We make treatment equipment for physiotherapy clinics and rehabilitation practices, and sell it through dealers. They ask for a massage robot: a six-axis arm with a radiofrequency (RF) treatment head, on a cart that one person wheels up to an ordinary couch.

1. Volume: 200 a year.
2. Working area: with the cart against the couch, the head, held upright, covers skin 250 to 500 mm beyond the cart's edge and 500 mm along the couch, at 850 to 1,000 mm above the floor.
3. The arm carries 5 kg, head included, on an ISO 9409-1-50-4-M6 flange. The head presses with up to 80 N, measured and limited.
4. RF at 1 MHz through the same head. No skin may pass 42 °C.
5. Floor space: 600 x 600 mm at most, with the castors turned any way.
6. Mass: 120 kg at most.
7. Stability: stands a 150 N push at any point of cart or arm, and a 10 degree slope with the arm at rest.
8. The cart can't roll during treatment. Operator and patient can each stop it. After a stop or power cut the arm stays put, and one attendant can lift the head off the patient with less than 150 N.
9. Supply: 230 V, 1,500 W, by an IEC 60320 C14 inlet. Safety to IEC 60601-1.
10. Wiped down between patients; no loose cables on the arm.
11. A touch screen of about 12 inches, used standing.
12. A technician reaches the arm's electronics without taking joints apart.

We have a machine shop, sheet-metal and welding bays, a paint line and an assembly room. Regular suppliers cover castings, forgings, extrusions, plastics by any common method, printed parts, rubber, springs, circuit boards and plating.

# The design

## What the couch asks of the arm

The worst point is the far corner of the working area: 500 mm beyond the cart and 250 mm to one side. The cart's edge lies at x = 249 mm and the shoulder axis (J2) at x = 157 mm, 1,060 mm up. So the skin there is 592 mm out and 250 mm aside, and the wrist runs 218 mm above it.

I budget 3.5 kg for the upper arm, 5 for the elbow, 2.5 for the forearm, 3.5 for the wrist and 5 for the payload. Strokes over oiled skin add a side drag, which I take as 40 N.

## Getting over the couch from a small foot

| Choice | Taken | Alternative | Why it loses |
|---|---|---|---|
| Carrier | arm on a cart | gantry over the couch | a frame that spans a couch doesn't fit 600 mm |
| Arm's foot | leans 25° to the couch | upright | J2 moves back 91 mm; with the head to one side the far corner is 740 mm away, of 710, so the head would have to point outward there |
| Head | beside the flange, 130 mm off | in line | a 220 mm head lifts the wrist to 376 mm above the skin; the corner is then 716 mm away |
| Reducers | strain wave, 100 to 1 | planetary | 5 arcmin of backlash is 1.2 mm at 850 mm |
| Large skins | vacuum-formed | injection-moulded | tools of this size suit thousands a year, not 200 |

Links of 300 and 410 mm give the 710 mm. With the head beside the wrist, the corner is 662 mm away at the highest skin.

The offset and the drag load the force sensor with 80 N x 0.130 m + 40 N x 0.079 m = 13.6 N m. It is rated at 20.

## Six joints from two drives

J1 to J3 share a large drive and J4 to J6 a small one. Each is a cartridge: frameless motor, hollow shaft, strain wave gear with crossed roller bearing, spring-applied brake, two encoders and a round drive board. It is tested on the bench, then slid into its casting.

| Joint | Worst steady load | Gear's rating |
|---|---|---|
| J1, weight and drag | 8.3 x 9.81 x sin 25° + 40 x 0.67 = 61 N m | 87 N m |
| J2, far corner | 9.81 x (3.5 x 0.13 + 5 x 0.26 + 2.5 x 0.45 + 8.5 x 0.64) = 82 N m | 87 N m |
| J3, head swung outward | 9.81 x (2.5 x 0.21 + 3.5 x 0.41 + 5 x 0.54) = 46 N m | 87 N m |
| J4, J5 | 80 x 0.130 + 40 x 0.218 = 19 N m | 24 N m |
| J6 | 40 x 0.130 = 5 N m | 24 N m |

With 101 turns to one and 0.7 efficiency, 87 N m asks 1.23 N m of a 1.7 N m motor, and 24 N m asks 0.34 of 0.42. The large brake holds 2 x 101 = 202 N m.

Fully stretched, J2 bears about 98 N m. That is over its rating but under the gear's 140 N m average limit, so this pose is for short spells, watched by the winding's thermistor.

## Links and housings

Three L-shaped castings each hold two cartridges. A slanted corner cover opens onto both drive boards. The upper arm is hollow, about 51 x 92 mm with 4.5 mm walls. At 98 N m the bending stress in its rounded section is 98,000 / 23,700 = 4.1 MPa, so casting sets the wall, not strength.

## A head that presses, heats and measures

Eighteen 12 mm contacts stand in a silicone pad. Each is fed through its own 330 pF capacitor, 482 ohms at 1 MHz. At a starting 72 V no contact can pass more than 72 / 482 = 0.15 A, even if it alone touches. A thermistor sits 1.2 mm under each face. The contact side floats behind an isolating transformer.

The applicator twists off for cleaning, once a set screw is loosened. Its three pins are unevenly spaced, so it goes on one way only.

## A cart that stays put

A 6 mm floor plate, four posts and two rails of 30 x 30 x 2 tube form a welded frame, with a 15 mm aluminium plate under the arm. Five steel plates of about 5 kg each and the transformer lie low at the operator's end, against the arm's weight. The castors lock electrically, and the arm runs only while all four report locked.

## Materials and processes at 200 a year

| Pieces | Material | Process and what it asks |
|---|---|---|
| Shells, side insets | ABS, 3 mm | vacuum-formed, routed; large radii |
| Console, deck | ABS | routed; rear deck bent hot |
| Corner covers, head shells, kick panel | ABS | moulded; even walls, draft |
| End caps | TPE | moulded, stripped off the core |
| Links, joint housings | A356 | sand-cast, then machined at the seats |
| Cartridge bodies, arm base, flanges | 6061-T6 | turned, drilled |
| Motor shafts | 42CrMo4 | turned, hardened, ground |
| Floor, ballast, tray | S235 | laser-cut; tray bent |
| Posts, rails | S235 tube | sawn, drilled; sleeves at the screws |
| Shelves; rear panels | DX51D; DC01 | laser-cut, bent |
| Head spine | 5052-H32 | laser-cut, bent |
| Coupling band, head panel | PA12 | powder-printed; undercuts are free |
| Contacts | 316 | turned, polished |

Gears, motors, brakes, encoders, force sensor, camera, screen, castors, supplies and computers are bought.

## Power and cables

The 48 V supply gives 21 A, or 42 A for 5 s. All joints at rated torque and speed would take 3 x 6.6 + 3 x 3 = 29 A, so the controller plans its moves and holds the line to 18 A, bursts included, to keep the mains within 1,500 W.

Five 3 mm cables run through J1 to J5, and three through J6, joined from J4 on by a 2 mm one; the bores are 11.5 mm. The 48 V leads end in single 5.5 mm plugs, so they are threaded finished. They lie loose, which spreads the joints' twist over their length.

Either stop switch opens two contactors in series, and the brakes close. A battery keeps the 24 V line alive. A recessed button on the head then frees the elbow's brake alone.

## Assembly and service

Weld and coat the frame; fit castors, ballast, arm plate and transformer. Add the console, the loaded shelves, the rear panels and the deck. Build the arm outward from its foot, threading cables on the way, then the head. The shells snap on and are locked by six screws, and the door comes last. The deck parts at the arm's foot, so it comes off with the arm in place.

Replacing a whole cartridge is harder: the next link and a bonded band cover its screws, and both must come off first.

## Check against the brief

| Need | Verdict |
|---|---|
| Working area | reach to be worked out with the wider castors, which move the worst corner away: as drawn it is at 662 mm, of 710; keeping the head clear of the forearm is to be tested |
| 5 kg, 80 N | met on budgeted masses: J2 bears 82 N m within the working area and 98 at full stretch, under the gear's 140 N m average limit, and 98 / (101 x 0.7) = 1.39 N m is within the motor's 1.7; full stretch, over the 87 N m rating, stays for short spells. The flange has the standard's four M6 on a 50 mm circle. The sensor measures the force; that the controller limits it to 80 N is to be tested |
| Skin under 42 °C | to be tested; missed if the head dwells with RF on: an estimated 46 °C before the probes stop it at 14 s. The starting 72 V must come down until skin under a dwelling head stays below 42 °C, which has to be tested and costs heating power |
| 600 x 600 mm | met as drawn: about 540 x 530, castors turned outward; the wider castors must keep within the 600 |
| 120 kg | met by estimate: 90 kg planned, about 103 by adding up the pieces, which leaves 17 for more ballast; whether one person wheels it with ease is to be tested |
| 150 N push | missed, see below |
| 10° slope | met by estimate: atan(124 / 493) = 14° |
| No rolling, two stops | to be tested: the interlocks provide for both, and the patient's switch plugs in, but so far the model has only its socket: the switch must be added. Staying put: met, as the brakes hold 202 N m against 98 at J2, and 0.5 x 101 = 50 N m against 19 at J4 and J5 |
| Lifting the head | to be tested: with a 5 kg head turned toward the elbow 33 N m / 0.28 m = 118 N, plus the gear's friction. The limit leaves 150 x 0.28 - 33 = 9 N m for that, and strain wave gears of this size often take more to turn backward: a lighter head or a spring that balances the forearm has to be worked out before release |
| 230 V, 1,500 W | to be tested: the controller holds the 48 V line to 18 A, bursts included, but the efficiencies are assumed. At the full 21 A, with supplies of 90 % efficiency it takes (1,000 + 150) / 0.9 + 200 = 1,480 W, and the transformer's own losses exceed the 20 W left. At 18 A it takes (864 + 150) / 0.9 + 200 = 1,327 W, or 1,327 / 0.95 = 1,397 W with a transformer of 95 % efficiency. That leaves only 7 %, so the losses must be measured, and the 18 A lowered if they are higher. The limit slows the arm. The inlet is a C14, as asked |
| IEC 60601-1 | to be tested |
| Wiping, no loose cables | cables met: all inside; wiping to be tested: the cabinet's top is sealed, but each joint has a 1 mm gap backed only by felt |
| Screen | size met: 12.1 inches; use while standing is to be tested, with its middle 853 mm up on a slope of 37.5° |
| Electronics within reach | to be tested: a drive board comes out under the corner cover, but first its encoder ring must come off and the cables through its bore be unplugged and drawn back |

Toward the couch, with the arm at rest, the cart rights itself with 103 x 9.81 x 0.150 = 152 N m. That bears 162 N at the console's top but only 112 N at the elbow, 1.35 m up. Away from the couch the console bears 133 N and the elbow about 92 N. The arm stretched straight out sideways leaves about 88 N at the console, so the controller bars that pose. A warning against pushing and leaning isn't enough: without outriggers, the castors must stand wider within the 600 mm and more ballast must lie at the operator's end within the 120 kg, as 150 N on top of the elbow, 1.41 m up, asks 150 x 1.41 / (103 x 9.81) = 0.209 m from the centre of mass to the wheels on every side. Castors alone would move the cart's edge out by 0.209 - 0.150 = 0.059 m and the far corner to 715 mm, of 710; the share of each, and which working poses then stand the push, has to be worked out.

Other weak spots:
- Joint travel has no hard stops. The head can meet the forearm toward the ends of J5 and J6, so the controller keeps them apart. If it fails, a hand can be crushed there: the joints must get hard stops, at angles to be worked out against the working area.
- The door, door frame, fan panel and forearm are made with raw edges, which can cut, so they are deburred and rounded by 0.3 mm before painting.
- The slots in the kick panel's forks end in 2 mm radii, as square ends can crack under the screws. The inside corner round its sunken face is still sharp, and must be rounded too.
- The head carrier's side holes start on a round face, up to 20° off square, where a drill wanders. Each is first spotted flat with an end mill no wider than the hole.
- The dowel fit in the large output flange and the drive boards' current sensing are still to be proven.

The wider castors, the added ballast, the hard stops, the patient's switch and the kick panel's rounded recess aren't in the model that follows, nor are the lower RF voltage and the lighter head or balancing spring settled, and the robot can't be released without them.

design.py (build123d, millimetres) builds the pieces and their assembly, and ends with product, the parts list, where each made piece names the folder of its shop programs. Its other words: bodies: what moves as one, the first standing still; joins: how the copies of a body hold; joints: a tree, each at 0 in the pose drawn; stops: copies that meet at the end of a range; couples: gears, screws, belts and cables; rolls: how it runs on the floor; cables: drawn only; order: each copy with the way it comes from, and how far; show: about six seconds of the product at work; along: threaded on before the wire is fixed; yearly: how many are made in a year; spec: the ratings, loads, sizes and flows of such a product; drives: what moves each axis; tools: tool points with their payload; tolerances: datums, sizes and fits that matter, by piece. Part 1 of 5:

FILE: design.py
"""Physiotherapy massage robot: a six-axis arm with an RF treatment head, on a cart."""

import math
from bisect import bisect
from collections import defaultdict, namedtuple
from functools import cache
from itertools import accumulate
from types import SimpleNamespace

from build123d import *


# ---- Axes and pose
TILT = 25  # the deck and the first axis lean toward the couch
FOOT_X, FOOT_Z = 66, 865  # middle of the arm's mounting face
SHOULDER_HEIGHT, UPPER_LENGTH, FORE_LENGTH = 215, 300, 410
SHOULDER_ANGLE, ELBOW_ANGLE, WRIST_ANGLE, FLANGE_ANGLE = -10, 81, 84, 6  # from the straight arm

# ---- Fits and threads
SLIP, PILOT_PLAY, BOND, PRESS = 0.04, 0.08, 0.06, 0.04  # on the diameter, off or on the shaft
PIN_PRESS, PRINT_PLAY = 0.02, 0.6  # off the hole that holds an m6 dowel; across a fit in a printed piece
LEAD = 0.5  # lead-in chamfer
CLEAR = {2.5: 2.9, 3: 3.4, 4: 4.5, 5: 5.5, 6: 6.6, 8: 9, 12: 13}
PITCH = {2: 0.4, 2.5: 0.45, 3: 0.5, 4: 0.7, 5: 0.8, 6: 1, 8: 1.25, 12: 1.75, 20: 1.5}  # M20 x 1.5: cable gland, EN 60423
DOWEL_D, DOWEL_L = 3, 12
SMALL_ZONE, LARGE_ZONE, UPPER_ZONE = 0.02, 0.025, 0.035  # positions of a joint's pilot and dowel hole: in each size, and in the upper arm
DOWEL_SLOT_L = 8  # the second of two dowels stands in a slot that points at the first
CAP_HEAD = {3: (5.5, 2.5), 4: (7, 3), 5: (8.5, 4), 6: (10, 5), 8: (13, 6)}  # ISO 4762: head, key
BUTTON_HEAD = {3: (5.7, 2), 4: (7.6, 2.5), 5: (9.5, 3)}  # ISO 7380: head, key
SUNK_HEAD, SUNK_KEY = 2.24, {2.5: 1.5, 4: 2.5}  # ISO 10642: head in diameters, key
NUT = {4: (7, 3.2, 5), 8: (13, 6.8, 9.2), 12: (18, 10.8, 14.4)}  # ISO 10511: across flats, height of the hexagon and over the nylon insert

# ---- Joint cartridges: z = 0 is the casting's face, +z the output side
FLANGE_T, PILOT_L, PLATE_SUNK = 3, 5, 2  # motor housing's flange and pilot; bearing plate's spigot each way
BEARING_ID, BEARING_OD, BEARING_W, BEARING_FIT = 20, 32, 7, 0.01  # 6804 on k5 seats, in H7 bores: the rear one is bonded, the front one slides
BALL_D, BALL_PCD, BALL_N, RACE_GAP = 3, 26, 16, 1.8
WAVE_WASHER_OD, WAVE_WASHER_ID, WAVE_WASHER_T, WAVE_WASHER_HIGH = 31.6, 26.4, 0.4, 1.6  # 3 high when free
SEAL_OD, SEAL_W, NOSE_D, NOSE_Z, FELT_D, FELT_W = 28, 4, 38, 10, 20, 4
SHAFT_BORE, SHAFT_END, SHAFT_NECK, COLLAR_R = 15, 19, 23, 0.6
SEAL_TRACK = 19.9  # 20 h11: the front bearing passes over it without touching
BEARING_CONE, SEAL_CONE, SEAL_CONE_ANGLE = 1.5, 1.2, 15  # lengths of the ground lead-ins on the motor shaft
WAVE_Z, WAVE_W, WAVE_BORE = 14, 7, 18
TUBE_OD, TUBE_ID, TUBE_EDGE_R, BUSH_D, BUSH_L = 14, 11.5, 0.4, 16, 10
TUBE_FLAT, TUBE_FLAT_L = 6.8, 6  # from the axis, and along it: for the output ring's set screw
TUBE_STOP = 1  # lips in the output flange and in the output ring's hub, on which the tube's ends seat
SHAFT_FLATS, FLATS_PLAY = 18, 0.1  # across the two flats that drive the brake's hub
OUT_T, OUT_LIP, HUB_D, HUB_END, ORING_ID, ORING_CORD = 4, 2.5, 25.4, 24, 23, 1.5
RING_N = 12
TIE, TIE_L, TIE_SINK, TIE_THREAD = 2.5, 8, 5.8, 6  # countersunk screws that close a cartridge: two in the gear's ring, two in its output
BRAKE_PCD, STANDOFF_PCD, STANDOFF_L = 40, 48, 6
LEAD_WAY, LEAD_WAY_R, MOTOR_LEAD_ANGLE, BRAKE_LEAD_ANGLE = 14, 4, 60, 120  # the motor's plugs pass a notch in the housing's rear rim, and its leads lie outside the brake
BOARD_D, BOARD_T, BOARD_BORE, BOARD_FLAT = 64, 1.6, 16, 25
ENCODER_D, ENCODER_W, ENCODER_GAP, READER_R = 30, 3.5, 1.5, 12.5
BUS_SOCKET, BUS_AT, BUS_SIGNAL_Y = (5.5, 16), (10, -21), -26  # single poles, so that a finished lead passes the tubes; one set on each side of the board
BUS_PITCH, BUS_SHIFT = 3, 2.9  # the bus's three cables lie side by side, beside the RF and data cables
BUS_POLES = {"+48V": BUS_AT[0] + BUS_PITCH, "GND": BUS_AT[0] - BUS_PITCH}  # plus lies outside in both sets, whichever way a board faces
LEAD_SOCKET, LEAD_AT, LEAD_PITCH = (5.3, 12, 16), (-21.5, 0), 3.5  # MR30, mated
BUS_HOLE, LEAD_HOLE = 3.6, 1.8  # plated holes for the power sockets' tails
SIGNAL_PITCH, SIGNAL_W, SIGNAL_H = 1.5, 3.5, 5.6
DRIVE_SOCKETS = {"Brake": (3, (10, 19)), "Thermistor": (2, (-10, 19)), "Release": (5, (0, -29.3)),  # poles, place
                 "Bus": (4, (-BUS_AT[0], BUS_SIGNAL_Y)), "Onward bus": (4, (BUS_AT[0], BUS_SIGNAL_Y))}
MARK_D, MARK_L, MARK_ANGLE = 2, 3, 30


def cartridge(**sizes):
    """A joint size, with the levels along its axis that follow from the catalogue sizes."""
    s = SimpleNamespace(**sizes)
    s.stack_top = -PLATE_SUNK - 1 - s.winding
    s.stack_end = s.stack_top - s.stack
    s.floor = s.stack_end - s.winding - 1
    s.back = s.floor - BEARING_W
    s.brake_end = s.back - s.brake_l
    s.board = s.brake_end - STANDOFF_L
    s.tube_end = s.board - BOARD_T - ENCODER_GAP - ENCODER_W
    s.rear = s.tube_end - TUBE_STOP
    s.band_l = FLANGE_T + s.ring_t + s.screw + 1
    s.link_face = s.band_l + 1
    s.out_face = FLANGE_T + s.gear_l
    s.link_seat = s.out_face + OUT_T
    s.flange_d = s.out_d + 8
    return s


LARGE = cartridge(name="Large", gear=25, ring_d=110, ring_t=10, ring_pcd=102, body_d=90, body_l=23, gear_l=30, wave_d=61, out_d=76, out_pcd=57, out_n=12,
                  screw=4, ring_screw=20, out_screw=20, web=10, pilot_d=90, rim=15, plate_d=76, can_d=77,
                  stator_d=70, stator_bore=51, stack=25, winding=5, rotor_bore=40, brake_d=62, brake_l=14, brake_screw=20)
SMALL = cartridge(name="Small", gear=17, ring_d=80, ring_t=8, ring_pcd=74, body_d=64, body_l=19, gear_l=26, wave_d=42, out_d=54, out_pcd=40, out_n=8,
                  screw=3, ring_screw=16, out_screw=12, web=4, pilot_d=66, rim=12, plate_d=56, can_d=56,
                  stator_d=50, stator_bore=35, stack=14, winding=4, rotor_bore=26, brake_d=56, brake_l=11, brake_screw=16)

# ---- Two-joint housings: a barrel along y with its face at -face, a leg down to -leg, and an opening under the cover that the drive boards pass
Housing = namedtuple("Housing", "name d face far crown leg leg_d seam opening opening_up screw_angles barrel_size leg_size")
SHOULDER = Housing(name="Shoulder", d=118, face=62, far=68, crown=26, leg=118, leg_d=112, seam=36, opening=78, opening_up=8, screw_angles=(30, 150, 270), barrel_size=LARGE, leg_size=LARGE)
ELBOW = Housing(name="Elbow", d=112, face=62, far=57, crown=36, leg=100, leg_d=100, seam=22, opening=83, opening_up=0, screw_angles=(90, 205, 335), barrel_size=LARGE, leg_size=SMALL)
WRIST = Housing(name="Wrist", d=86, face=48, far=48, crown=26, leg=98, leg_d=82, seam=24, opening=62, opening_up=0, screw_angles=(5, 90, 175), barrel_size=SMALL, leg_size=SMALL)
CAST_WALL, SEAM_ANGLE, SEAM_LAND, COVER_WALL, BLEND = 4.5, 45, 7, 2.5, 5

# ---- Links: rows of x, y0, y1, z0, z1, fullness
UPPER_OUT, UPPER_HUB_D, UPPER_END_D, LARGE_CAP_D, LARGE_MOUTH = 138, 110, 100, 96, 80
FORE_OUT, FORE_HUB_D, FORE_END_D, SMALL_CAP_D, SMALL_MOUTH = 114, 84, 82, 80, 62
CAP_T = 6
MOUTH_T, MOUTH_WALL, CATCH, WEB_STOCK = 5, 6.5, (3, 4), 2  # the mouth as cut and as cast; its groove, on the diameter and along
CABLE_PITCH, PLUG_D, PLUG_L, PLUG_AT, PLUG_FAN = 3.9, 6, 24, 18, 8
UPPER_ROWS = [(10, -136, -84, -49, 49, 4), (60, -136, -84, -49, 49, 4), (150, -135, -85, -46, 46, 4), (240, -136, -85, -46, 46, 4), (290, -136, -84, -48, 48, 4)]
FORE_ROWS = [(116, -50, 50, -50, 50, 2), (150, -50, 50, -50, 50, 2), (185, -62, 42, -49, 49, 2.2), (225, -86, 10, -44, 44, 2.7), (270, -104, -32, -38, 38, 3.2),
             (320, -111, -60, -34, 34, 3.6), (360, -112, -66, -35, 35, 3.6), (405, -112, -66, -38, 38, 3.6)]
FORE_SPIGOT_D, FORE_SPIGOT_L, FORE_SCREWS, FORE_SCREW_X, FORE_SINK = 86, 28, 6, 20, 10

# ---- Cabinet
HALF_WIDTH, SKIRT_Z, SHELL, SEAM_GAP = 215, 62, 3, 1
SEAM_X, SEAM_TURN = -144, (815, 50)  # the seam behind the front shell, and the height and radius at which it turns forward
FRONT_ROWS = [(SKIRT_Z, -250), (500, -250), (600, -256), (700, -272), (780, -291), (900, -324)]  # z, x of the front's middle
FRONT_FULLNESS, FORM_DRAFT = 3, 3
BACK_X, BACK_KNEE, BACK_LEAN, EDGE_R, CREST_R = 240, 285, 4.5, 75, 80
MIDDLE = 145  # half width of the deck and the rear panels
FOAM_T, FOAM_GAP = 3, 2  # closed-cell foam seals every gap in the top, squeezed by a third
DECK_HALF, DECK_NOSE, DECK_SEAL_FOOT, TAPE = MIDDLE + SEAM_GAP - FOAM_GAP, 1.5, (12, 2), (20, 1)  # the deck's nose laps the console's seal
CONSOLE_X, CONSOLE_Z, CONSOLE_SLOPE, CONSOLE_T = -182, 853, 37.5, 6
SCREEN_W, SCREEN_H = 246, 184.5
SCREEN_SEAL_W = 6
STOP_AT, BUTTONS_AT, PANEL_HOLE = (180, 46), [(-178, -10), (-178, 55)], 22.3
INSET_X, INSET_R, INSET_SPLITS, INSET_GAP = (-20, -32), 85, (449, 644), 4  # front edge of the dark inset at its foot and top
INSET_FOOT, INSET_FALL = 306, 13  # its lower edge: height at the front, and degrees down toward the back
STRIP_Z, STRIP_W = (280, 695), 22
LED_BAR, LED_BAR_X = (36, 5, STRIP_Z[1] - STRIP_Z[0] + 10), SEAM_X + 20
BACKING_LAP, BACKING_END = 16, 130
KICK_HALF, KICK_TOP, KICK_R, KICK_DEPTH = (160, 146), 192, 36, 14  # half widths at foot and top
CASTOR_X, CASTOR_Y, WHEEL_D, WHEEL_W, CASTOR_W, CASTOR_TRAIL, CASTOR_STEM = (-132, 178), 196, 90, 20, 60, 18, 35
CASTOR_LOCK, CASTOR_LOCK_THREAD = (26, 60), 10  # on the stem's end, above the floor plate
ARCH_R, ARCH_TOP = 68, 119
FAR = 1100  # beyond the cabinet

# ---- Frame and what it carries
TUBE, TUBE_WALL, TUBE_R, POST_X = 30, 2, 3, (-50, 105)
SHIM_D, SHIM = 16, 1  # shelves and rear panels pass the welded posts with this play a side, which is then shimmed as it measures
POST_Y = MIDDLE + SHIM + TUBE / 2
POST_SLEEVE, RAIL_SLEEVE = 10, 14
FLOOR_Z, FLOOR_T, FLOOR_CORNER = 120, 6, 63
BALLAST, BALLAST_X, BALLAST_NOSE = (112, 240, 20), -136, (-228, 145)  # ballast and transformer lie at the front, to balance the arm; the nose's end and width, between the kick panel's forks
BALLAST_BOLTS, BALLAST_UNDER, BALLAST_OVER = (70, 200), 2, 3  # so many plates lie under and on the floor plate
BALLAST_TOP = FLOOR_Z + FLOOR_T + BALLAST_OVER * BALLAST[2]
ARM_PLATE, ARM_PLATE_X, RAIL_BOLT_Y, DECK_SCREW_X, DECK_SCREW_Y = (210, 270, 15), -20, 100, (-105, -25, 25, 70), 120
RAIL_WASHER = (16, 8.4, 1.6)  # ISO 7089
SHELF_Z, SHELF_X, SHELF_LIP, SHEET = (300, 450, 620), (-205, 165), 25, 1.5
GROMMET_D, GROMMET_HOLE, GROMMET_BORE, GROMMET_LIP = 16, 12, 8, 2
BALL_STUD_D, BALL_STUD_Z, BALL_STUD_HEX, BALL_STUD_THREAD = 9.5, 11, (14, 3), 10  # the ball and its middle; the collar across flats and thick
STUD_GAP = BALL_STUD_HEX[1] + GROMMET_LIP
BOSS_D, BOSS_L = 20, HALF_WIDTH - SHELL - POST_Y - TUBE / 2 - STUD_GAP
BOSSES = {"shell": [(0, 240), (0, 400), (0, 560), (0, 780), (1, 215)], "lower inset": [(1, 365)], "middle inset": [(1, 545)], "upper inset": [(1, 750)]}  # post, z
CLEAT_W, CLEAT_H, CLEAT_STUD_Y, KICK_SCREWS = 60, 20, 20, [(-203, -90), (-203, 90)]
SKIRT_CLEAT_L, SKIRT_CLEAT_HOLE, SKIRT_CLEAT_X, FRONT_CLEAT_X = 30, 20, (-20, 70), -158  # its hole lies so far from the shell
STAY_X, STAY_L = (-170, -118), HALF_WIDTH - SHELL - LED_BAR[1] - MIDDLE - 0.5
TRAY_T, TRAY_HALF, TRAY_EAR, TRAY_SCREW_Z, GUSSET_X, GUSSET_Y = 3, 153, (146, 190), (810, 850), -215, 149.5
CONSOLE_BOSSES, VESA = [(side * x, y) for x, y in ((100, -114), (141, 20), (141, 72)) for side in (-1, 1)], 75
FAN, FAN_T, FAN_PITCH, FAN_Y, FAN_Z, FAN_PANEL_SCREW_Z = 120, 25, 105, 66, 205, (150, 185)
FILTER_T, FILTER_REBATE, FILTER_MAT, FILTER_WALL, FILTER_BARB = 4, 2.5, 4, 1.4, 0.7
FAN_SLOTS, FAN_SLOT_PITCH, FAN_GUARD_T = 13, 8, 2
DOOR, DOOR_UP, DOOR_GAP, DOOR_TAB_Z, LOCK_X, HINGE = (220, 330), 265, 1.5, (328, 715), 85, (20, 300, 1)  # hinge: leaf's width, length, thickness
INLET_CUT, INLET_AT, SOCKET_AT, SOCKET_D = (27.5, 47.5), (80, 55), (-80, 55), 16  # IEC 60320 C14 with switch; GX16
TRANSFORMER = (180, 80, 64)  # diameter, height, seat of its disc
TRANSFORMER_DISC, TRANSFORMER_PAD = (45, 4), (130, 2)
TRANSFORMER_X, TRANSFORMER_Z = -145, BALLAST_TOP + 0.9 * TRANSFORMER_PAD[1]  # its bolt squeezes the pad by a tenth
EARTH_AT, PLATE_EARTH_AT, FAN_STUD, FRAME_STUDS, DOOR_STUD = [(190, -61), (196, 0), (196, 67), (172, 110)], (20, 110), (0, 274), [(-40, 40), (-125, 85)], (-84, 20)
EARTH_LUG_T, EARTH_LUG_L, EARTH_BARREL_D, GLAND_D = 0.8, 15, 4.4, 20
STUD_D, STUD_L, STUD_FLANGE, STUD_WASHER = 4, 12, (5.5, 1), (9, 4.3, 0.8)  # ISO 13918 PT; ISO 7089
DIN_X, DIN_L, DIN_SCREW_Y = -140, 260, 120  # EN 60715 rail, 35 x 7.5
Unit = namedtuple("Unit", "shelf x size")  # shelf None: on the floor plate
UNITS = {"Mains filter": Unit(None, 150, (50, 85, 40)), "Arm supply": Unit(0, 25, (105, 218, 63)),
         "RF generator": Unit(1, -15, (200, 250, 80)), "Brake shunt": Unit(1, -150, (50, 130, 30)),
         "Arm controller": Unit(2, 100, (100, 210, 50)), "Vision computer": Unit(2, -15, (100, 180, 45))}
RailUnit = namedtuple("RailUnit", "shelf ys size")
DIN_UNITS = {"Logic supply": RailUnit(0, [-58], (90, 105, 58)), "Backup supply": RailUnit(0, [57], (90, 108, 71)),
             "Contactor": RailUnit(2, [-90, -43], (77, 45, 86)), "Safety relay": RailUnit(2, [-6], (99, 22.5, 95)),
             "LED driver": RailUnit(2, [18], (90, 17.5, 58)), "Terminal strip": RailUnit(2, [68], (50, 72, 45))}

# ---- Arm base
BASE_D, BASE_TOP_D, BASE_PCD, BASE_SEAT = 150, 112, 132, 12
BASE_FACE = SHOULDER_HEIGHT - SHOULDER.leg

# ---- Flange and head, in the levels of the last cartridge
TOOL_D, TOOL_FACE, ISO_PCD, ISO_RECESS = 76, 41, 50, 31.5  # ISO 9409-1-50-4-M6
SENSOR_D, SENSOR_END, SENSOR_SCREWS = 75, 58, (54, 22)
CARRIER_D, CARRIER_Z, CARRIER_STEP, LIGHT_W = 92, (22, 67), (74, 61), 5
CAMERA_D, CAMERA_T = 40, 7
LUG_W, LUG_Z, LUG_END, LUG_SCREWS, LUG_WAY_Z, LUG_WAY_D = 50, (27, 57), 92, (32, 18), 47, 13
LUG_DOWEL = (6, 16)
HEAD_OFFSET, HEAD_D, HEAD_TOP, HEAD_CROWN = 130, 104, -100, 16  # top
BAND_D, BAND_Z, WINDOW_W, WINDOW_Z, WINDOW_R = 110, (84, 97), 68, (-70, 76), 22
HEAD_SCREW_PITCH, HALF_SCREW = (86, 104), (12, -82)
RIM_SCREW_Z, RIM_SCREW_ANGLE = 63, 7  # a screw on each side, so many degrees from the seam
BAND_SPIGOT, BAND_EAR, PEG_D = 4, (10, 6), 7
SPINE_W, SPINE_T, SPINE_TOP, SPINE_FOOT, FOOT_SCREWS = 48, 5, -90, -38, (32, 30)
HEAD_BOARD, HEAD_BOARD_Z, HEAD_BOARD_SCREWS, MATCHER = (48, 92), -24, (38, 82), (24, 30, 20)
RELEASE_D, RELEASE_L, RELEASE_Z, RELEASE_WELL = 16, 24, 10, (24, 5)  # the release button lies in a well, where only a fingertip presses it
APPLICATOR_D, APPLICATOR_END, COUPLING_D, COUPLING_L, COUPLING_FLOOR, LOCK_PIN_Z, LOCK_TURN = 108, 119, 96, 9, 7, 102, 20
LOCK_ANGLES = (30, 150, 250)  # uneven, so that the applicator goes on one way only
FACE_D, FACE_Z, PAD_T, PAD_SQUEEZED, FACE_BOARD_D = 90, (109, 116), 2, 1.6, 84
FACE_SEAT, FACE_PLAY = 95, 0.4  # the contact carrier has room to swell in its seat
SNAP_RING, SNAP_GROOVE, SNAP_GAP = (3.8, 2), (96.8, 2.1), 12  # flat snap ring SB 95: width and thickness; its groove; between its ends
CONTACT_D, CONTACT_COLLAR, CONTACT_SHANK, CONTACT_H, CONTACT_PITCH = 12, 6.5, 5, 4, 17
CONTACT_SKIN, PROBE_HEX, PROBE_THREAD, PROBE_TIP_D = 1.2, (5.5, 2), 6, 2.3  # a probe's tip lies in heat-sink paste, under so much of its contact's face
PROBE_LEAD_OUT, PROBE_LEAD_TURN = 5.5, (180, 90, 300)  # its lead is soldered on so far from it, and so many degrees off its radius on each ring
SPRING_PIN_D, SPRING_PIN_L = 2, 15  # as pressed by the contact board, 1.5 shorter than free
PROBE_PIN_PCD, PROBE_PIN_ANGLE, PIN_BLOCK, PIN_BLOCK_SUNK = 6.4, 90, (12, 12, 13), 1
RF_PIN_PCD, RF_PIN_ANGLE, RF_BARREL = 39.2, 160, (3, 18)

# ---- Frames
UP = (Align.CENTER, Align.CENTER, Align.MIN)
DOWN = (Align.CENTER, Align.CENTER, Align.MAX)
FLIP = Rot(180, 0, 0)
WORLD = Location()
AT_FOOT = Location((FOOT_X, 0, FOOT_Z), (0, TILT, 0))
AT_SHOULDER = AT_FOOT * Pos(0, 0, SHOULDER_HEIGHT)
AT_UPPER = AT_SHOULDER * Rot(0, SHOULDER_ANGLE - 90, 0)
AT_FORE = AT_UPPER * Pos(UPPER_LENGTH, 0, 0) * Rot(0, ELBOW_ANGLE, 0)
AT_ELBOW = AT_FORE * Rot(0, -90, 0)
AT_WRIST = AT_FORE * Pos(FORE_LENGTH, 0, 0) * Rot(0, WRIST_ANGLE - 90, 0)
AT_CONSOLE = Location((CONSOLE_X, 0, CONSOLE_Z), (0, -CONSOLE_SLOPE, 0)) * Rot(0, 0, -90)  # x to the operator's right, y up the slope

# ---- Modelling helpers
Holes = namedtuple("Holes", "kind d points top depth through", defaults=[False])  # kind: drill, tap, ream or flat; they run from top toward -z, or toward +z with a negative depth


def tan(degrees):
    return math.tan(math.radians(degrees))


def circle_of(pcd, count, start=0):
    """Points on a pitch circle."""
    turns = [math.radians(start + 360 * k / count) for k in range(count)]
    return [(pcd / 2 * math.cos(t), pcd / 2 * math.sin(t)) for t in turns]


def corners_of(width, height, x=0, y=0):
    return [(x + i * width / 2, y + j * height / 2) for i, j in ((-1, -1), (1, -1), (1, 1), (-1, 1))]


def chamfered(profile):
    """(radius, z) corners of a turned profile that is given as (diameter, z), (diameter, z, chamfer) or (diameter, z, -radius)."""
    points, out = [Vector(p[0] / 2, p[1]) for p in profile], []
    for k, (p, given) in enumerate(zip(points, profile)):
        sides = (points[k - 1], points[(k + 1) % len(points)])
        edge = given[2] if len(given) > 2 else 0
        out += [tuple(p + (q - p).normalized() * edge)[:2] for q in sides] if edge > 0 else [(p.X, p.Y, -edge) if edge else (p.X, p.Y)]
    return out


def outline(corners, plane=Plane.XY):
    """A face through corners (x, y) or (x, y, radius)."""
    with BuildSketch(plane) as sketch:
        with BuildLine():
            Polyline([c[:2] for c in corners], close=True)
        make_face()
        for x, y, radius in (c for c in corners if len(c) > 2):
            fillet(sketch.vertices().sort_by_distance((x, y, 0))[0], radius)
    return sketch.sketch


def half_section(profile, at=WORLD):
    """The section of a turned shape, to revolve about the z axis of the frame."""
    return outline(chamfered(profile), Plane.XZ).moved(at)


def ring_section(outer, inner, z0, z1, edge=0):
    corners = [(inner, z0), (outer, z0), (outer, z1), (inner, z1)]
    return [(*c, edge) if edge and c[0] else c for c in corners]


def cone_section(d, z0, z1, draft=1):
    """A boss or core pin that widens by its draft from z0 to z1."""
    return [(0, z0), (d, z0), (d + 2 * abs(z1 - z0) * tan(draft), z1), (0, z1)]


def turn(profile, at=WORLD, mode=Mode.ADD):
    """Revolves a profile into the part that is being built."""
    revolve(half_section(profile, at), at.z_axis, mode=mode)


def bore(*patterns, at=WORLD):
    """Cuts patterns of holes into the part that is being built. A blind thread ends in three pitches of its tap drill."""
    for h in patterns:
        with Locations([at * Pos(x, y, h.top) * (FLIP if h.depth < 0 else WORLD) for x, y in h.points]):
            Cylinder(h.d / 2, abs(h.depth), align=DOWN, mode=Mode.SUBTRACT)
            if h.kind == "tap" and not h.through:
                Cylinder((h.d - PITCH[h.d]) / 2, abs(h.depth) + 3 * PITCH[h.d], align=DOWN, mode=Mode.SUBTRACT)


def countersink(h, d):
    """Cuts a pattern of holes, each with a 90 degree countersink, into the part that is being built."""
    bore(h)
    for x, y in h.points:
        turn([(0, h.top), (d, h.top), (0, h.top - math.copysign(d / 2, h.depth))], Pos(x, y, 0), Mode.SUBTRACT)


def dowel_slot(dowels):
    """Outline of the slot for the second of two dowels that lie along x."""
    with BuildSketch() as slot, Locations(dowels.points[1]):
        SlotOverall(DOWEL_SLOT_L, dowels.d)
    return slot.sketch


def first_of(h):
    return h._replace(points=h.points[:1])


def radial(count, z, radius, start=0):
    """Frames round the z axis whose own z points outward."""
    return [Rot(0, 0, start + 360 * k / count) * Pos(radius, 0, z) * Rot(0, 90, 0) for k in range(count)]


def turned(profile, *patterns):
    """A piece of revolution with patterns of holes along its axis."""
    with BuildPart() as part:
        turn(profile)
        bore(*patterns)
    return part.part


def block(size, at=(0, 0, 0), mode=Mode.ADD):
    """Adds a box that stands on a point to the part that is being built."""
    with Locations(at):
        Box(*size, align=UP, mode=mode)


def pierce(d, points):
    """Cuts round holes into the sketch that is being drawn."""
    with Locations(points):
        Circle(d / 2, mode=Mode.SUBTRACT)


def double_d(d, flats):
    with BuildSketch() as hole:
        Circle(d / 2)
        Rectangle(d, flats, mode=Mode.INTERSECT)
    return hole.sketch


Bend = namedtuple("Bend", "way start angle radius")  # a flange toward way (degrees in the flat), whose bend begins so far from the origin
Blank = namedtuple("Blank", "flat t bends", defaults=[()])


def k_factor(bend, t):
    return 0.38 if bend.radius <= t else 0.43 if bend.radius <= 3 * t else 0.5


def allowance(bend, t):
    return math.radians(abs(bend.angle)) * (bend.radius + k_factor(bend, t) * t)


def along_flange(bend, t, past):
    """Where a place so far past the end of a bend lies in the flat."""
    return bend.start + allowance(bend, t) + past


def folded(blank):
    """A piece of sheet, from its flat and its bends."""
    flat, t, bends = blank
    beyond, base = outline(corners_of(2000, 2000, 1000)), flat
    with BuildPart() as part:
        for b in bends:
            root, length = Rot(0, 0, b.way) * Pos(b.start, 0, 0), allowance(b, t)
            pivot = root * Pos(0, 0, t + b.radius if b.angle > 0 else -b.radius)
            base, flange = base - beyond.moved(root), flat & beyond.moved(root * Pos(length, 0, 0))
            for zone in (flat.moved(root.inverse()) & outline(corners_of(length, 2000, length / 2))).faces():
                span = zone.bounding_box()
                revolve(outline(corners_of(span.size.Y, t, span.center().Y, t / 2), Plane.YZ).moved(root), pivot.y_axis if b.angle < 0 else -pivot.y_axis, abs(b.angle))
            swung = pivot * Rot(0, -b.angle, 0) * Pos(-length, 0, 0) * pivot.inverse()
            extrude(flange.moved(swung), t, dir=swung.z_axis.direction)
        extrude(base, t, dir=(0, 0, 1))
    return part.part


def smooth(rows, count):
    """Rows at even steps of their first size, on curves that pass through the given rows without overshoot."""
    rates = [[(v - u) / (b[0] - a[0]) for u, v in zip(a, b)] for a, b in zip(rows, rows[1:])]
    slopes = [rates[0], *([2 * p * q / (p + q) if p * q > 0 else 0 for p, q in zip(a, b)] for a, b in zip(rates, rates[1:])), rates[-1]]
    out = []
    for i in range(count):
        x = rows[0][0] + (rows[-1][0] - rows[0][0]) * i / (count - 1)
        k = min(bisect([r[0] for r in rows], x), len(rows) - 1) - 1
        h = rows[k + 1][0] - rows[k][0]
        t = (x - rows[k][0]) / h
        out.append([(1 + 2 * t) * (1 - t) ** 2 * a + t * (1 - t) ** 2 * h * p + t * t * (3 - 2 * t) * b + t * t * (t - 1) * h * q
                    for a, b, p, q in zip(rows[k], rows[k + 1], slopes[k], slopes[k + 1])])
    return out


def arch(plane, half, high, fullness, draft):
    """Half a superellipse on the plane's x axis, whose feet lean in by the draft."""
    lean = tan(draft) * abs(high)
    turns = [k * math.pi / 400 for k in range(401)]
    rise = [math.sin(t) ** (2 / fullness) if 0 < k < 400 else 0 for k, t in enumerate(turns)]
    fine = [Vector((half - lean * r) * math.copysign(abs(math.cos(t)) ** (2 / fullness), math.cos(t)), high * r) for t, r in zip(turns, rise)]
    run = [0, *accumulate((b - a).length for a, b in zip(fine, fine[1:]))]
    spots = [(bisect(run, s := run[-1] * k / 16) - 1, s) for k in range(1, 16)]
    points = [fine[0], *(fine[i] + (fine[i + 1] - fine[i]) * ((s - run[i]) / (run[i + 1] - run[i])) for i, s in spots), fine[-1]]
    ways = [Vector(-lean, way * high).normalized() * (run[-1] / 16) for way in (1, -1)]
    return plane * Edge.make_spline(points, ways, parameters=list(range(17)), scale=False)


def limb(rows, wall=0):
    """A smooth body along x through rows, parted at z = 0; with a wall, the room inside it."""
    rows, wires = smooth(rows, 19), []
    for k, row in enumerate(rows):
        a, b = rows[max(k - 1, 0)], rows[min(k + 1, len(rows) - 1)]
        y0, y1, z0, z1 = (row[i] + wall * math.hypot(1, (b[i] - a[i]) / (b[0] - a[0])) * (1 if i % 2 else -1) for i in range(1, 5))
        plane = Plane((row[0], (y0 + y1) / 2, 0), (0, 1, 0), (1, 0, 0))
        wires.append(Wire([arch(plane, (y1 - y0) / 2, high, row[5], 1.5) for high in (z1, z0)]))
    return Solid.make_loft(wires)


# ---- Joint cartridges
BEARING_BORE, FRONT_BEARING_Z = BEARING_OD + SLIP / 2, FLANGE_T + PLATE_SUNK - WAVE_WASHER_HIGH - BEARING_W
LEAD_WAY_DEPTH = BEARING_W + 0.5


def motor_housing_profile(s):
    seat = s.stator_d + BOND
    return [(s.plate_d, FLANGE_T, LEAD), (s.ring_d, FLANGE_T, 0.3), (s.ring_d, 0), (s.pilot_d - PILOT_PLAY, 0), (s.pilot_d - PILOT_PLAY, -PILOT_L, LEAD), (s.can_d, -PILOT_L),
            (s.can_d, s.back, LEAD), (BEARING_OD - 3, s.back), (BEARING_OD - 3, s.back + 1), (BEARING_BORE, s.back + 1), (BEARING_BORE, s.floor, LEAD),
            (s.stator_d - 3, s.floor), (s.stator_d - 3, s.stack_end), (seat, s.stack_end), (seat, -PLATE_SUNK, LEAD), (s.plate_d, -PLATE_SUNK)]


def ring_clearance(s, top, depth):
    return [Holes("drill", CLEAR[s.screw], circle_of(s.ring_pcd, RING_N, 15), top, depth, True), Holes("ream", DOWEL_D, circle_of(s.ring_pcd, 1), top, depth, True)]


def brake_screw_holes(s):
    return Holes("tap", 3, circle_of(BRAKE_PCD, 3, 90), s.back, -BEARING_W, True)


def housing_ties(s):
    return Holes("drill", CLEAR[TIE], circle_of(s.ring_d - TIE_SINK - 0.6, 2, 90), 0, -FLANGE_T, True)


def flange_ties(s):
    return Holes("drill", CLEAR[TIE], circle_of(s.out_pcd, 2, 90), s.link_seat, OUT_T, True)


def lead_way(s):
    """From under the winding out through the housing's wall."""
    with BuildSketch() as notch, PolarLocations(s.stator_bore / 2, 1, MOTOR_LEAD_ANGLE):
        RectangleRounded((s.can_d - s.stator_bore) / 2 + LEAD_WAY_R, LEAD_WAY, LEAD_WAY_R, align=(Align.MIN, Align.CENTER))
    return notch.sketch


def motor_housing(s):
    with BuildPart() as part:
        turn(motor_housing_profile(s))
        bore(*ring_clearance(s, FLANGE_T, FLANGE_T), brake_screw_holes(s))
        countersink(housing_ties(s), TIE_SINK)
        extrude(lead_way(s).moved(Pos(0, 0, s.back)), LEAD_WAY_DEPTH, mode=Mode.SUBTRACT)
    return part.part


def bearing_plate_profile(s):
    """The front bearing slides in it, and a wave washer between them keeps the plate against the gear."""
    foot, top = 0.1 - PLATE_SUNK, FLANGE_T + PLATE_SUNK
    return [(BEARING_BORE, foot, LEAD), (s.plate_d - SLIP, foot, LEAD), (s.plate_d - SLIP, top, LEAD), (NOSE_D, top), (NOSE_D, NOSE_Z, LEAD), (SEAL_OD, NOSE_Z, LEAD),
            (SEAL_OD, NOSE_Z - SEAL_W), (SEAL_OD - 3, NOSE_Z - SEAL_W), (SEAL_OD - 3, top), (BEARING_BORE, top)]


def shaft_seats(s):
    """The ground diameters of a motor shaft, from the back: encoder ring and brake, bearing, rotor, bearing, seal, wave generator."""
    seat, front = BEARING_ID + BEARING_FIT, FRONT_BEARING_Z + BEARING_W
    return [(SHAFT_END - SLIP, s.board + ENCODER_GAP, s.back + 1), (seat, s.back + 1 + BEARING_CONE, s.floor + 1), (s.rotor_bore - BOND, s.stack_end, s.stack_top),
            (seat, FRONT_BEARING_Z, front), (SEAL_TRACK, front + BEARING_CONE, WAVE_Z - SEAL_CONE), (WAVE_BORE + PRESS, WAVE_Z, WAVE_Z + WAVE_W)]


def shaft_cones(s, stock=0):
    """Both ends of the lead-ins for the rear bearing, the front bearing and the seal's lip."""
    (end, _, step), (seat, z0, _), _, (_, _, z1), (track, z2, z3), _ = ((d + stock, *span) for d, *span in shaft_seats(s))
    return [(end, step), (seat, z0)], [(seat, z1), (track, z2)], [(track, z3), (track - 2 * SEAL_CONE * tan(SEAL_CONE_ANGLE), z3 + SEAL_CONE)]


def bush_seat(s):
    return BUSH_D, s.board + ENCODER_GAP, s.board + ENCODER_GAP + BUSH_L


def motor_shaft_profile(s, stock=0):
    (e, z0, _), (b, _, z2), (c, z3, z4), (_, z5, _), _, (a, z6, z7) = ((d + stock, *span) for d, *span in shaft_seats(s))
    rear, front, lip = shaft_cones(s, stock)
    return [(SHAFT_BORE, z0 + BUSH_L), (BUSH_D - stock, z0 + BUSH_L), (BUSH_D - stock, z0, 0.3 + stock / 2), (e, z0, 0.3 + stock / 2),
            *rear, (b, z2), (SHAFT_NECK, z2), (SHAFT_NECK, z3, -COLLAR_R), (c, z3, LEAD + stock / 2), (c, z4, stock / 2 - COLLAR_R), (s.rotor_bore + 3, z4),
            (s.rotor_bore + 3, z4 + 2), (SHAFT_NECK, z4 + 2, -COLLAR_R), (SHAFT_NECK, z5), (b, z5), *front, *lip, (a, z6), (a, z7, 0.3 + stock / 2), (SHAFT_BORE, z7, 0.3)]


def motor_shaft(s):
    """The brake's hub slips over two flats, between the step and the encoder ring."""
    _, end, step = shaft_seats(s)[0]
    with BuildPart() as part:
        turn(motor_shaft_profile(s))
        for side in (-1, 1):
            block((SHAFT_END, 2, step - end), (0, side * ((SHAFT_FLATS - FLATS_PLAY) / 2 + 1), end), Mode.SUBTRACT)
    return part.part


def output_flange_profile(s):
    lip, stop = s.out_face - OUT_LIP, s.link_seat - TUBE_STOP
    return [(TUBE_ID, s.link_seat, -2 * TUBE_EDGE_R), (s.flange_d - SLIP, s.link_seat, LEAD), (s.flange_d - SLIP, s.out_face, 0.3), (HUB_D - SLIP, s.out_face), (HUB_D - SLIP, lip + 1),
            (ORING_ID, lip + 1), (ORING_ID, lip - 1), (HUB_D - SLIP, lip - 1), (HUB_D - SLIP, HUB_END, LEAD), (TUBE_OD, HUB_END, 0.3), (TUBE_OD, stop), (TUBE_ID, stop)]


def output_flange_holes(s):
    return output_holes(s, s.link_seat, OUT_T, DOWEL_D - PIN_PRESS)


def output_flange(s):
    with BuildPart() as part:
        turn(output_flange_profile(s))
        bore(*output_flange_holes(s))
        countersink(flange_ties(s), TIE_SINK)
    return part.part


def cable_tube_profile(s):
    return ring_section(TUBE_OD - SLIP, TUBE_ID, s.tube_end, s.link_seat - TUBE_STOP, -TUBE_EDGE_R)


def cable_tube(s):
    with BuildPart() as part:
        turn(cable_tube_profile(s))
        block((TUBE_OD, 2, TUBE_FLAT_L), (0, -TUBE_FLAT - 1, s.tube_end), Mode.SUBTRACT)
    return part.part


def band_profile(s, outer=None):
    return ring_section(outer or s.ring_d + 2.5, s.ring_d + 0.1, 0, s.band_l, 0.3)


def make_large_motor_housing():
    return motor_housing(LARGE)


def make_small_motor_housing():
    return motor_housing(SMALL)


def make_large_bearing_plate():
    return turned(bearing_plate_profile(LARGE))


def make_small_bearing_plate():
    return turned(bearing_plate_profile(SMALL))


def make_large_motor_shaft():
    return motor_shaft(LARGE)


def make_small_motor_shaft():
    return motor_shaft(SMALL)


def make_large_output_flange():
    return output_flange(LARGE)


def make_small_output_flange():
    return output_flange(SMALL)


def make_large_cable_tube():
    return cable_tube(LARGE)


def make_small_cable_tube():
    return cable_tube(SMALL)


def make_large_band():
    return turned(band_profile(LARGE))


def make_small_band():
    return turned(band_profile(SMALL))


def make_forearm_band():
    return turned(band_profile(SMALL, ELBOW.leg_d))


def tie_threads(h):
    """In the gear, beyond a pattern of countersunk holes."""
    return Holes("tap", TIE, h.points, h.top - h.depth, math.copysign(TIE_THREAD, h.depth), True)


def gear_housing(s):
    """The flexspline with the outer ring of the crossed roller bearing."""
    ring, end, recess = FLANGE_T + s.ring_t, FLANGE_T + s.body_l, FLANGE_T + PLATE_SUNK
    return turned([(s.plate_d, FLANGE_T), (s.ring_d, FLANGE_T), (s.ring_d, ring), (s.body_d, ring), (s.body_d, end, LEAD), (s.out_d + 0.2, end), (s.out_d + 0.2, ring),
                   (s.wave_d, ring), (s.wave_d, recess), (s.plate_d, recess)], *ring_clearance(s, ring, s.ring_t), tie_threads(housing_ties(s)))


def gear_threads(s):
    return Holes("tap", s.screw, output_holes(s, 0, 0)[0].points, s.out_face, s.screw + 3, True)


def gear_output(s):
    """The circular spline with the inner ring of the crossed roller bearing."""
    start, roof = FLANGE_T + s.ring_t + 0.2, WAVE_Z + WAVE_W + 1
    return turned([(s.wave_d + 0.4, start), (s.out_d, start), (s.out_d, s.out_face, LEAD), (HUB_D, s.out_face, LEAD), (HUB_D, roof), (s.wave_d + 0.4, roof)],
                  gear_threads(s), output_holes(s, s.out_face, 4)[1], tie_threads(flange_ties(s)))


def wave_generator(s):
    return turned(ring_section(s.wave_d, WAVE_BORE, WAVE_Z, WAVE_Z + WAVE_W, 0.3))


def stator(s):
    return turned(ring_section(s.stator_d, s.stator_bore, s.stack_end, s.stack_top, 0.3))


def end_winding(s):
    with BuildPart() as part:
        turn(ring_section(s.stator_d - 6, s.stator_bore + 3, 0, s.winding - 1))
        with PolarLocations((s.stator_d + s.stator_bore) / 4 - 1, 18):
            Box((s.stator_d - s.stator_bore) / 2 - 3, s.stator_bore / 7, s.winding, align=UP)
    return part.part


def rotor(s):
    return turned(ring_section(s.stator_bore - 1.2, s.rotor_bore, s.stack_end, s.stack_top, COLLAR_R))


def brake_threads(s):
    return Holes("tap", 3, circle_of(STANDOFF_PCD, 3, 30), s.brake_end, -7)


def brake_body(s):
    with BuildPart() as part:
        turn([(26, s.back), (s.brake_d, s.back), (s.brake_d, s.brake_end, LEAD), (26, s.brake_end), (26, s.back - 4.2), (34, s.back - 4.2), (34, s.back - 1.8), (26, s.back - 1.8)])
        bore(Holes("drill", CLEAR[3], circle_of(BRAKE_PCD, 3, 90), s.back, s.brake_l), brake_threads(s))
    return part.part


def brake_disc(s):
    z, nose, end = s.back, s.back + 1, s.board + ENCODER_GAP + ENCODER_W
    with BuildPart() as part:
        turn([(0, nose), (SHAFT_NECK, nose), (SHAFT_NECK, z - 2), (33.6, z - 2), (33.6, z - 4), (SHAFT_NECK, z - 4), (SHAFT_NECK, end), (0, end)])
        extrude(double_d(SHAFT_END, SHAFT_FLATS).moved(Pos(0, 0, end)), nose - end, mode=Mode.SUBTRACT)
    return part.part


def drive_board_outline():
    with BuildSketch() as board:
        Circle(BOARD_D / 2)
        with Locations((0, BOARD_FLAT)):
            Rectangle(BOARD_D, BOARD_D, align=(Align.CENTER, Align.MIN), mode=Mode.SUBTRACT)
        pierce(BOARD_BORE, [(0, 0)])
        pierce(3.2, circle_of(STANDOFF_PCD, 3, 30))
    return board.sketch


def make_drive_board():
    with BuildPart() as part:
        extrude(drive_board_outline(), BOARD_T)
        bore(Holes("drill", BUS_HOLE, [(side * x, BUS_AT[1]) for x in BUS_POLES.values() for side in (-1, 1)], BOARD_T, BOARD_T),
             Holes("drill", LEAD_HOLE, [(LEAD_AT[0], LEAD_PITCH * k) for k in (-1, 0, 1)], BOARD_T, BOARD_T))
    return part.part


# ---- Housings and links
def barrel_face(m):
    return Pos(0, -m.face, 0) * Rot(90, 0, 180)


def leg_face(m):
    return Pos(0, 0, -m.leg) * FLIP


def seam_face(m):
    return Rot(-SEAM_ANGLE, 0, 0) * Pos(0, m.opening_up, m.seam)


def housing_body(m, wall=0):
    """The outside of a two-joint housing with its cover; with a wall, the room inside it."""
    front, foot = (m.face - m.barrel_size.rim, m.leg - m.leg_size.rim) if wall else (m.face, m.leg)
    with BuildPart() as body:
        revolve(outline([(0, -m.leg), (m.d / 2 - wall, -m.leg), (m.d / 2 - wall, m.far - wall - 1.5, m.crown - wall), (0, m.far - wall)], Plane.ZY), Axis.Y)
        Cylinder(m.leg_d / 2 - wall, foot, rotation=(0, 0, 90), align=DOWN)
        fillet(body.edges().filter_by(GeomType.BSPLINE), BLEND + wall)
        split(bisect_by=Plane.XZ.offset(front), keep=Keep.BOTTOM)
    return body.part


def housing_room(m):
    with BuildPart() as room:
        add(housing_body(m, CAST_WALL))
        split(bisect_by=Plane(seam_face(m)).offset(-SEAM_LAND), keep=Keep.BOTTOM)
        fillet([e for face in (room.faces().sort_by(Axis.Y)[0], room.faces().sort_by(Axis.Z)[0]) for e in face.edges()], 2.5)
    return room.part


def ring_holes(s):
    """Threads and dowel hole for a cartridge, in a housing's face."""
    return [Holes("tap", s.screw, circle_of(s.ring_pcd, RING_N, 15), 0, 2 * s.screw + 1), Holes("ream", DOWEL_D - PIN_PRESS, circle_of(s.ring_pcd, 1), 0, 5)]


def cover_holes(m):
    return Holes("tap", 3, [circle_of(m.opening + 9, 1, angle)[0] for angle in m.screw_angles], 0, SEAM_LAND, True)


def zero_marks(d, level=0, way=1, start=0):
    """Two notches in a rim. At an axis's zero a gauge lies in those on both sides of its band, and the encoders are set to it."""
    return Holes("flat", MARK_D, circle_of(d, 2, start + MARK_ANGLE), level, way * MARK_L)


def housing(m):
    with BuildPart() as part:
        add(housing_body(m))
        split(bisect_by=Plane(seam_face(m)), keep=Keep.BOTTOM)
        add(housing_room(m), mode=Mode.SUBTRACT)
        for s, face, rim in ((m.barrel_size, barrel_face(m), m.d), (m.leg_size, leg_face(m), m.leg_d)):
            turn([(0, 0), (s.pilot_d + 2 * LEAD, 0), (s.pilot_d, -LEAD), (s.pilot_d, -s.rim - 1), (0, -s.rim - 1)], face, Mode.SUBTRACT)
            bore(*ring_holes(s), zero_marks(rim), at=face)
        bore(Holes("flat", m.opening, [(0, 0)], 0, SEAM_LAND + 1), cover_holes(m), at=seam_face(m))
    return part.part

def cover_dome(m, wall=0):
    """What a housing has beyond its seam, standing on the seam."""
    with BuildPart() as dome:
        add(housing_body(m, wall).moved(seam_face(m).inverse()))
        split(bisect_by=Plane.XY)
    return dome.part


def corner_cover(m):
    """A domed cover with three screw wells."""
    wells = [Pos(x, y, 0) for x, y in cover_holes(m).points]
    with BuildPart() as room:
        add(cover_dome(m, COVER_WALL))
        for at in wells:
            turn(cone_section(9.5, 0, m.d / 2), at, Mode.SUBTRACT)
    with BuildPart() as part:
        add(cover_dome(m))
        add(room.part, mode=Mode.SUBTRACT)
        for at in wells:
            turn(cone_section(6, 3, m.d / 2), at, Mode.SUBTRACT)
        bore(Holes("drill", CLEAR[3], cover_holes(m).points, 3, 3))
    return part.part


def make_shoulder():
    return housing(SHOULDER)


def make_elbow():
    return housing(ELBOW)


def make_wrist():
    return housing(WRIST)


def make_shoulder_cover():
    return corner_cover(SHOULDER)


def make_elbow_cover():
    return corner_cover(ELBOW)


def make_wrist_cover():
    return corner_cover(WRIST)


def output_socket(s):
    """From the mouth inward, the recess of a link that takes a cartridge's output flange, in the cartridge's levels."""
    step = s.out_face - OUT_LIP
    return [(s.body_d + 3, s.link_face), (s.body_d + 3, step), (s.flange_d, step, LEAD), (s.flange_d, s.link_seat), (s.out_pcd - 14, s.link_seat), (s.out_pcd - 14, s.link_seat + s.web)]


def output_holes(s, top, depth, pin=DOWEL_D):
    return [Holes("drill", CLEAR[s.screw], circle_of(s.out_pcd, s.out_n, 180 / s.out_n), top, depth, True), Holes("ream", pin, circle_of(s.out_pcd, 1), top, depth, True)]


def clocking(s, zone, frames=(WORLD,), flange=False):
    """Tolerances of an output flange, or of a link's sockets for one: the positions of its pilots and of its dowel hole."""
    seat, pilot = Pos(s.flange_d / 2 - 2, 0, s.link_seat), Pos((s.flange_d - SLIP * flange) / 2, 0, s.link_seat - OUT_T / 2)
    dowel, hub = Pos(s.out_pcd / 2, 0, s.link_seat + (-OUT_T if flange else s.web) / 2), Pos((HUB_D - SLIP) / 2, 0, HUB_END + 1)
    return {"datums": [list((frames[0] * p).position) for p in (seat, pilot)],
            "features": [{"at": list((at * p).position), "position": zone} for at in frames for p in (pilot, dowel, *[hub] * flange)]}


Eye = namedtuple("Eye", "size at out hub_d end_d mouth")  # a link's barrel, in the frame of the cartridge that drives it
UPPER_EYES = [Eye(LARGE, Pos(x, -SHOULDER.face, 0) * Rot(90, 0, 0), UPPER_OUT - SHOULDER.face, UPPER_HUB_D, UPPER_END_D, LARGE_MOUTH) for x in (0, UPPER_LENGTH)]
FORE_EYE = Eye(SMALL, Pos(FORE_LENGTH, -WRIST.face, 0) * Rot(90, 0, 0), FORE_OUT - WRIST.face, FORE_HUB_D, FORE_END_D, SMALL_MOUTH)
FORE_ROOT = Pos(ELBOW.leg, 0, 0) * Rot(0, 90, 0)


def link_body(rows, eyes):
    with BuildPart() as body:
        add(limb(rows))
        for e in eyes:
            turn([(0, e.size.link_face), (e.hub_d, e.size.link_face), (e.end_d, e.out), (0, e.out)], e.at * Rot(0, 0, 90))
    return body.part


def link_room(rows, eyes):
    """The cored room of a link: along its beam, and in each barrel between web and cap."""
    with BuildPart() as room:
        add(limb(rows, CAST_WALL))
        for e in eyes:
            web, at = e.size.link_seat + e.size.web + WEB_STOCK, e.at * Rot(0, 0, 90)
            turn(ring_section(e.hub_d - 5, 0, 0, web + 2), at, Mode.SUBTRACT)
            turn([(0, web), (e.end_d - 7, web, -2.5), (e.end_d - 9, e.out - MOUTH_WALL, -2.5), (0, e.out - MOUTH_WALL)], at)
    return room.part


def eye_marks(e):
    return zero_marks(e.hub_d, e.size.link_face, -1, 90)


def machine_eye(e):
    """The socket for the output flange, the seat of its screws, and the mouth with the groove in which the cap catches."""
    s, web = e.size, e.size.link_seat + e.size.web
    turn([(0, s.link_face), *output_socket(s), (e.mouth - 4, web), (e.mouth - 4, web + WEB_STOCK + 1), (0, web + WEB_STOCK + 1)], e.at, Mode.SUBTRACT)
    turn(ring_section(e.mouth + CATCH[0], 0, e.out - MOUTH_T - CATCH[1], e.out - MOUTH_T), e.at, Mode.SUBTRACT)
    turn([(0, e.out), (e.mouth + 2 * LEAD, e.out), (e.mouth, e.out - LEAD), (e.mouth, e.out - MOUTH_T - 1), (0, e.out - MOUTH_T - 1)], e.at, Mode.SUBTRACT)
    bore(*output_holes(s, s.link_seat, -s.web), eye_marks(e), at=e.at)


def make_upper_arm():
    with BuildPart() as part:
        add(link_body(UPPER_ROWS, UPPER_EYES))
        add(link_room(UPPER_ROWS, UPPER_EYES), mode=Mode.SUBTRACT)
        for e in UPPER_EYES:
            machine_eye(e)
    return part.part


FORE_SCREW_SEATS = radial(FORE_SCREWS, SMALL.link_face + FORE_SCREW_X, ELBOW.leg_d / 2)
FORE_SCREW_HOLE = Holes("drill", CLEAR[4], [(0, 0)], 0, 8, True)
ROOT_MARKS = zero_marks(ELBOW.leg_d, SMALL.link_face, -1)


def forearm_room():
    with BuildPart() as room:
        add(link_room(FORE_ROWS, [FORE_EYE]))
        split(bisect_by=Plane(FORE_ROOT).offset(SMALL.link_face + FORE_SPIGOT_L + 5))
    return room.part


def make_forearm():
    face = SMALL.link_face
    with BuildPart() as part:
        add(link_body(FORE_ROWS, [FORE_EYE]))
        add(forearm_room(), mode=Mode.SUBTRACT)
        machine_eye(FORE_EYE)
        turn([(0, face), (FORE_SPIGOT_D + 2 * LEAD, face), (FORE_SPIGOT_D, face + LEAD), (FORE_SPIGOT_D, face + FORE_SPIGOT_L),
              (FORE_SPIGOT_D - 6, face + FORE_SPIGOT_L), (FORE_SPIGOT_D - 6, face + FORE_SPIGOT_L + 6), (0, face + FORE_SPIGOT_L + 6)], FORE_ROOT, Mode.SUBTRACT)
        bore(ROOT_MARKS, at=FORE_ROOT)
        for seat in FORE_SCREW_SEATS:
            bore(FORE_SCREW_HOLE, at=FORE_ROOT * seat)
            turn([(0, 1), (FORE_SINK + 2, 1), (0, -FORE_SINK / 2)], FORE_ROOT * seat, Mode.SUBTRACT)
    return part.part


def cap_hollow(mouth, depth):
    return cone_section(mouth - 3.6, CAP_T - COVER_WALL, -depth)


def cap(d, mouth):
    """A dark end cap, with six barbed fingers that snap into the groove of the link's mouth."""
    spigot = mouth - 0.2
    with BuildPart() as part:
        turn([(0, 0), (d, 0), (d - 0.4, CAP_T, -3), (0, CAP_T)])
        turn([(0, 0), (spigot, 0), (spigot - 0.15, -MOUTH_T - 0.1), (mouth + 1.2, -MOUTH_T - 1), (spigot - 0.8, -MOUTH_T - 4), (0, -MOUTH_T - 4)])
        turn(cap_hollow(mouth, MOUTH_T + 4), mode=Mode.SUBTRACT)
        turn([(spigot, 0), (d - 4.6, 0), (d - 5, CAP_T - COVER_WALL, -1), (spigot + 0.2, CAP_T - COVER_WALL)], mode=Mode.SUBTRACT)
        with BuildSketch(Plane.XY.offset(-MOUTH_T - 4)), PolarLocations(mouth / 2, 6):
            Rectangle(8, mouth / 3)
        extrude(amount=MOUTH_T + 3.5, taper=2, mode=Mode.SUBTRACT)
    return part.part


def make_large_cap():
    return cap(LARGE_CAP_D, LARGE_MOUTH)


def make_small_cap():
    return cap(SMALL_CAP_D, SMALL_MOUTH)


def forearm_hub_profile():
    s, end = SMALL, SMALL.link_face + FORE_SPIGOT_L
    return [*output_socket(s), (s.out_d, s.link_seat + s.web), (s.out_d, end, LEAD), (FORE_SPIGOT_D - SLIP, end, 1), (FORE_SPIGOT_D - SLIP, s.link_face, LEAD)]


HUB_THREAD = Holes("tap", 4, [(0, 0)], (FORE_SPIGOT_D - ELBOW.leg_d) / 2, 11)


def make_forearm_hub():
    with BuildPart() as part:
        turn(forearm_hub_profile())
        bore(*output_holes(SMALL, SMALL.link_seat, -SMALL.web))
        for seat in FORE_SCREW_SEATS:
            bore(HUB_THREAD, at=seat)
    return part.part


BASE_DRIVE = Pos(0, 0, BASE_FACE) * FLIP
BASE_TOP = BASE_FACE - LARGE.link_face
BASE_BOLTS = [Holes("flat", 16, circle_of(BASE_PCD, 4, 45), BASE_TOP, BASE_TOP - BASE_SEAT), Holes("drill", CLEAR[8], circle_of(BASE_PCD, 4, 45), BASE_SEAT, BASE_SEAT, True)]
BASE_DOWELS = Holes("ream", 6, circle_of(BASE_PCD - 6, 2), 0, -8)
BASE_MARKS = zero_marks(BASE_TOP_D, LARGE.link_face, -1)


def arm_base_profile():
    socket = [(d, BASE_FACE - z, *edge) for d, z, *edge in output_socket(LARGE)]
    return [*socket, (LARGE.body_d, socket[-1][1]), (BASE_TOP_D - 4, 0), (BASE_D, 0, 1), (BASE_D, 8), (BASE_TOP_D, BASE_TOP, LEAD)]


def make_arm_base():
    with BuildPart() as part:
        turn(arm_base_profile())
        bore(*output_holes(LARGE, LARGE.link_seat, -LARGE.web), BASE_MARKS, at=BASE_DRIVE)
        bore(*BASE_BOLTS, first_of(BASE_DOWELS))
        extrude(dowel_slot(BASE_DOWELS), -BASE_DOWELS.depth, mode=Mode.SUBTRACT)
    return part.part


# ---- Flange and treatment head
TOOL_HOLES = [Holes("flat", 6, output_holes(SMALL, 0, 0)[0].points, TOOL_FACE, TOOL_FACE - SMALL.link_seat - SMALL.web), *output_holes(SMALL, TOOL_FACE, TOOL_FACE - SMALL.link_seat),
              Holes("ream", 6, circle_of(ISO_PCD, 1, 180), TOOL_FACE, TOOL_FACE - SMALL.link_seat, True), Holes("tap", 6, circle_of(ISO_PCD, 4, 45), TOOL_FACE, TOOL_FACE - SMALL.link_seat, True)]
SENSOR_THREADS = Holes("tap", 5, corners_of(*SENSOR_SCREWS), SENSOR_END, 7)
CARRIER_HOLES = [Holes("flat", 9.5, SENSOR_THREADS.points, CARRIER_Z[1], 5), Holes("drill", CLEAR[5], SENSOR_THREADS.points, CARRIER_Z[1] - 5, CARRIER_Z[1] - 5 - SENSOR_END, True)]
LUG_FACE = Pos(0, -LUG_END, sum(LUG_Z) / 2) * Rot(90, 0, 0)  # the lug's end, looking into the head
LUG_WAY = (0, LUG_WAY_Z - sum(LUG_Z) / 2)
LUG_DOWELS = circle_of(LUG_SCREWS[0], 2)  # two dowels stand into the spine, and one into the carrier, on which the lug's saddle squares it
LUG_HOLES = [Holes(kind, d, points, 0, LUG_END - TOOL_D / 2, True)
             for kind, d, points in (("drill", CLEAR[5], corners_of(*LUG_SCREWS)), ("drill", LUG_WAY_D, [LUG_WAY]), ("ream", LUG_DOWEL[0] - PIN_PRESS, LUG_DOWELS))]
CARRIER_SIDE_HOLES = [Holes(kind, d, points, CARRIER_D / 2 - LUG_END, 13, True)
                      for kind, d, points in (("tap", 5, LUG_HOLES[0].points), ("drill", LUG_WAY_D, [LUG_WAY]), ("ream", LUG_DOWEL[0], LUG_DOWELS[:1]))]
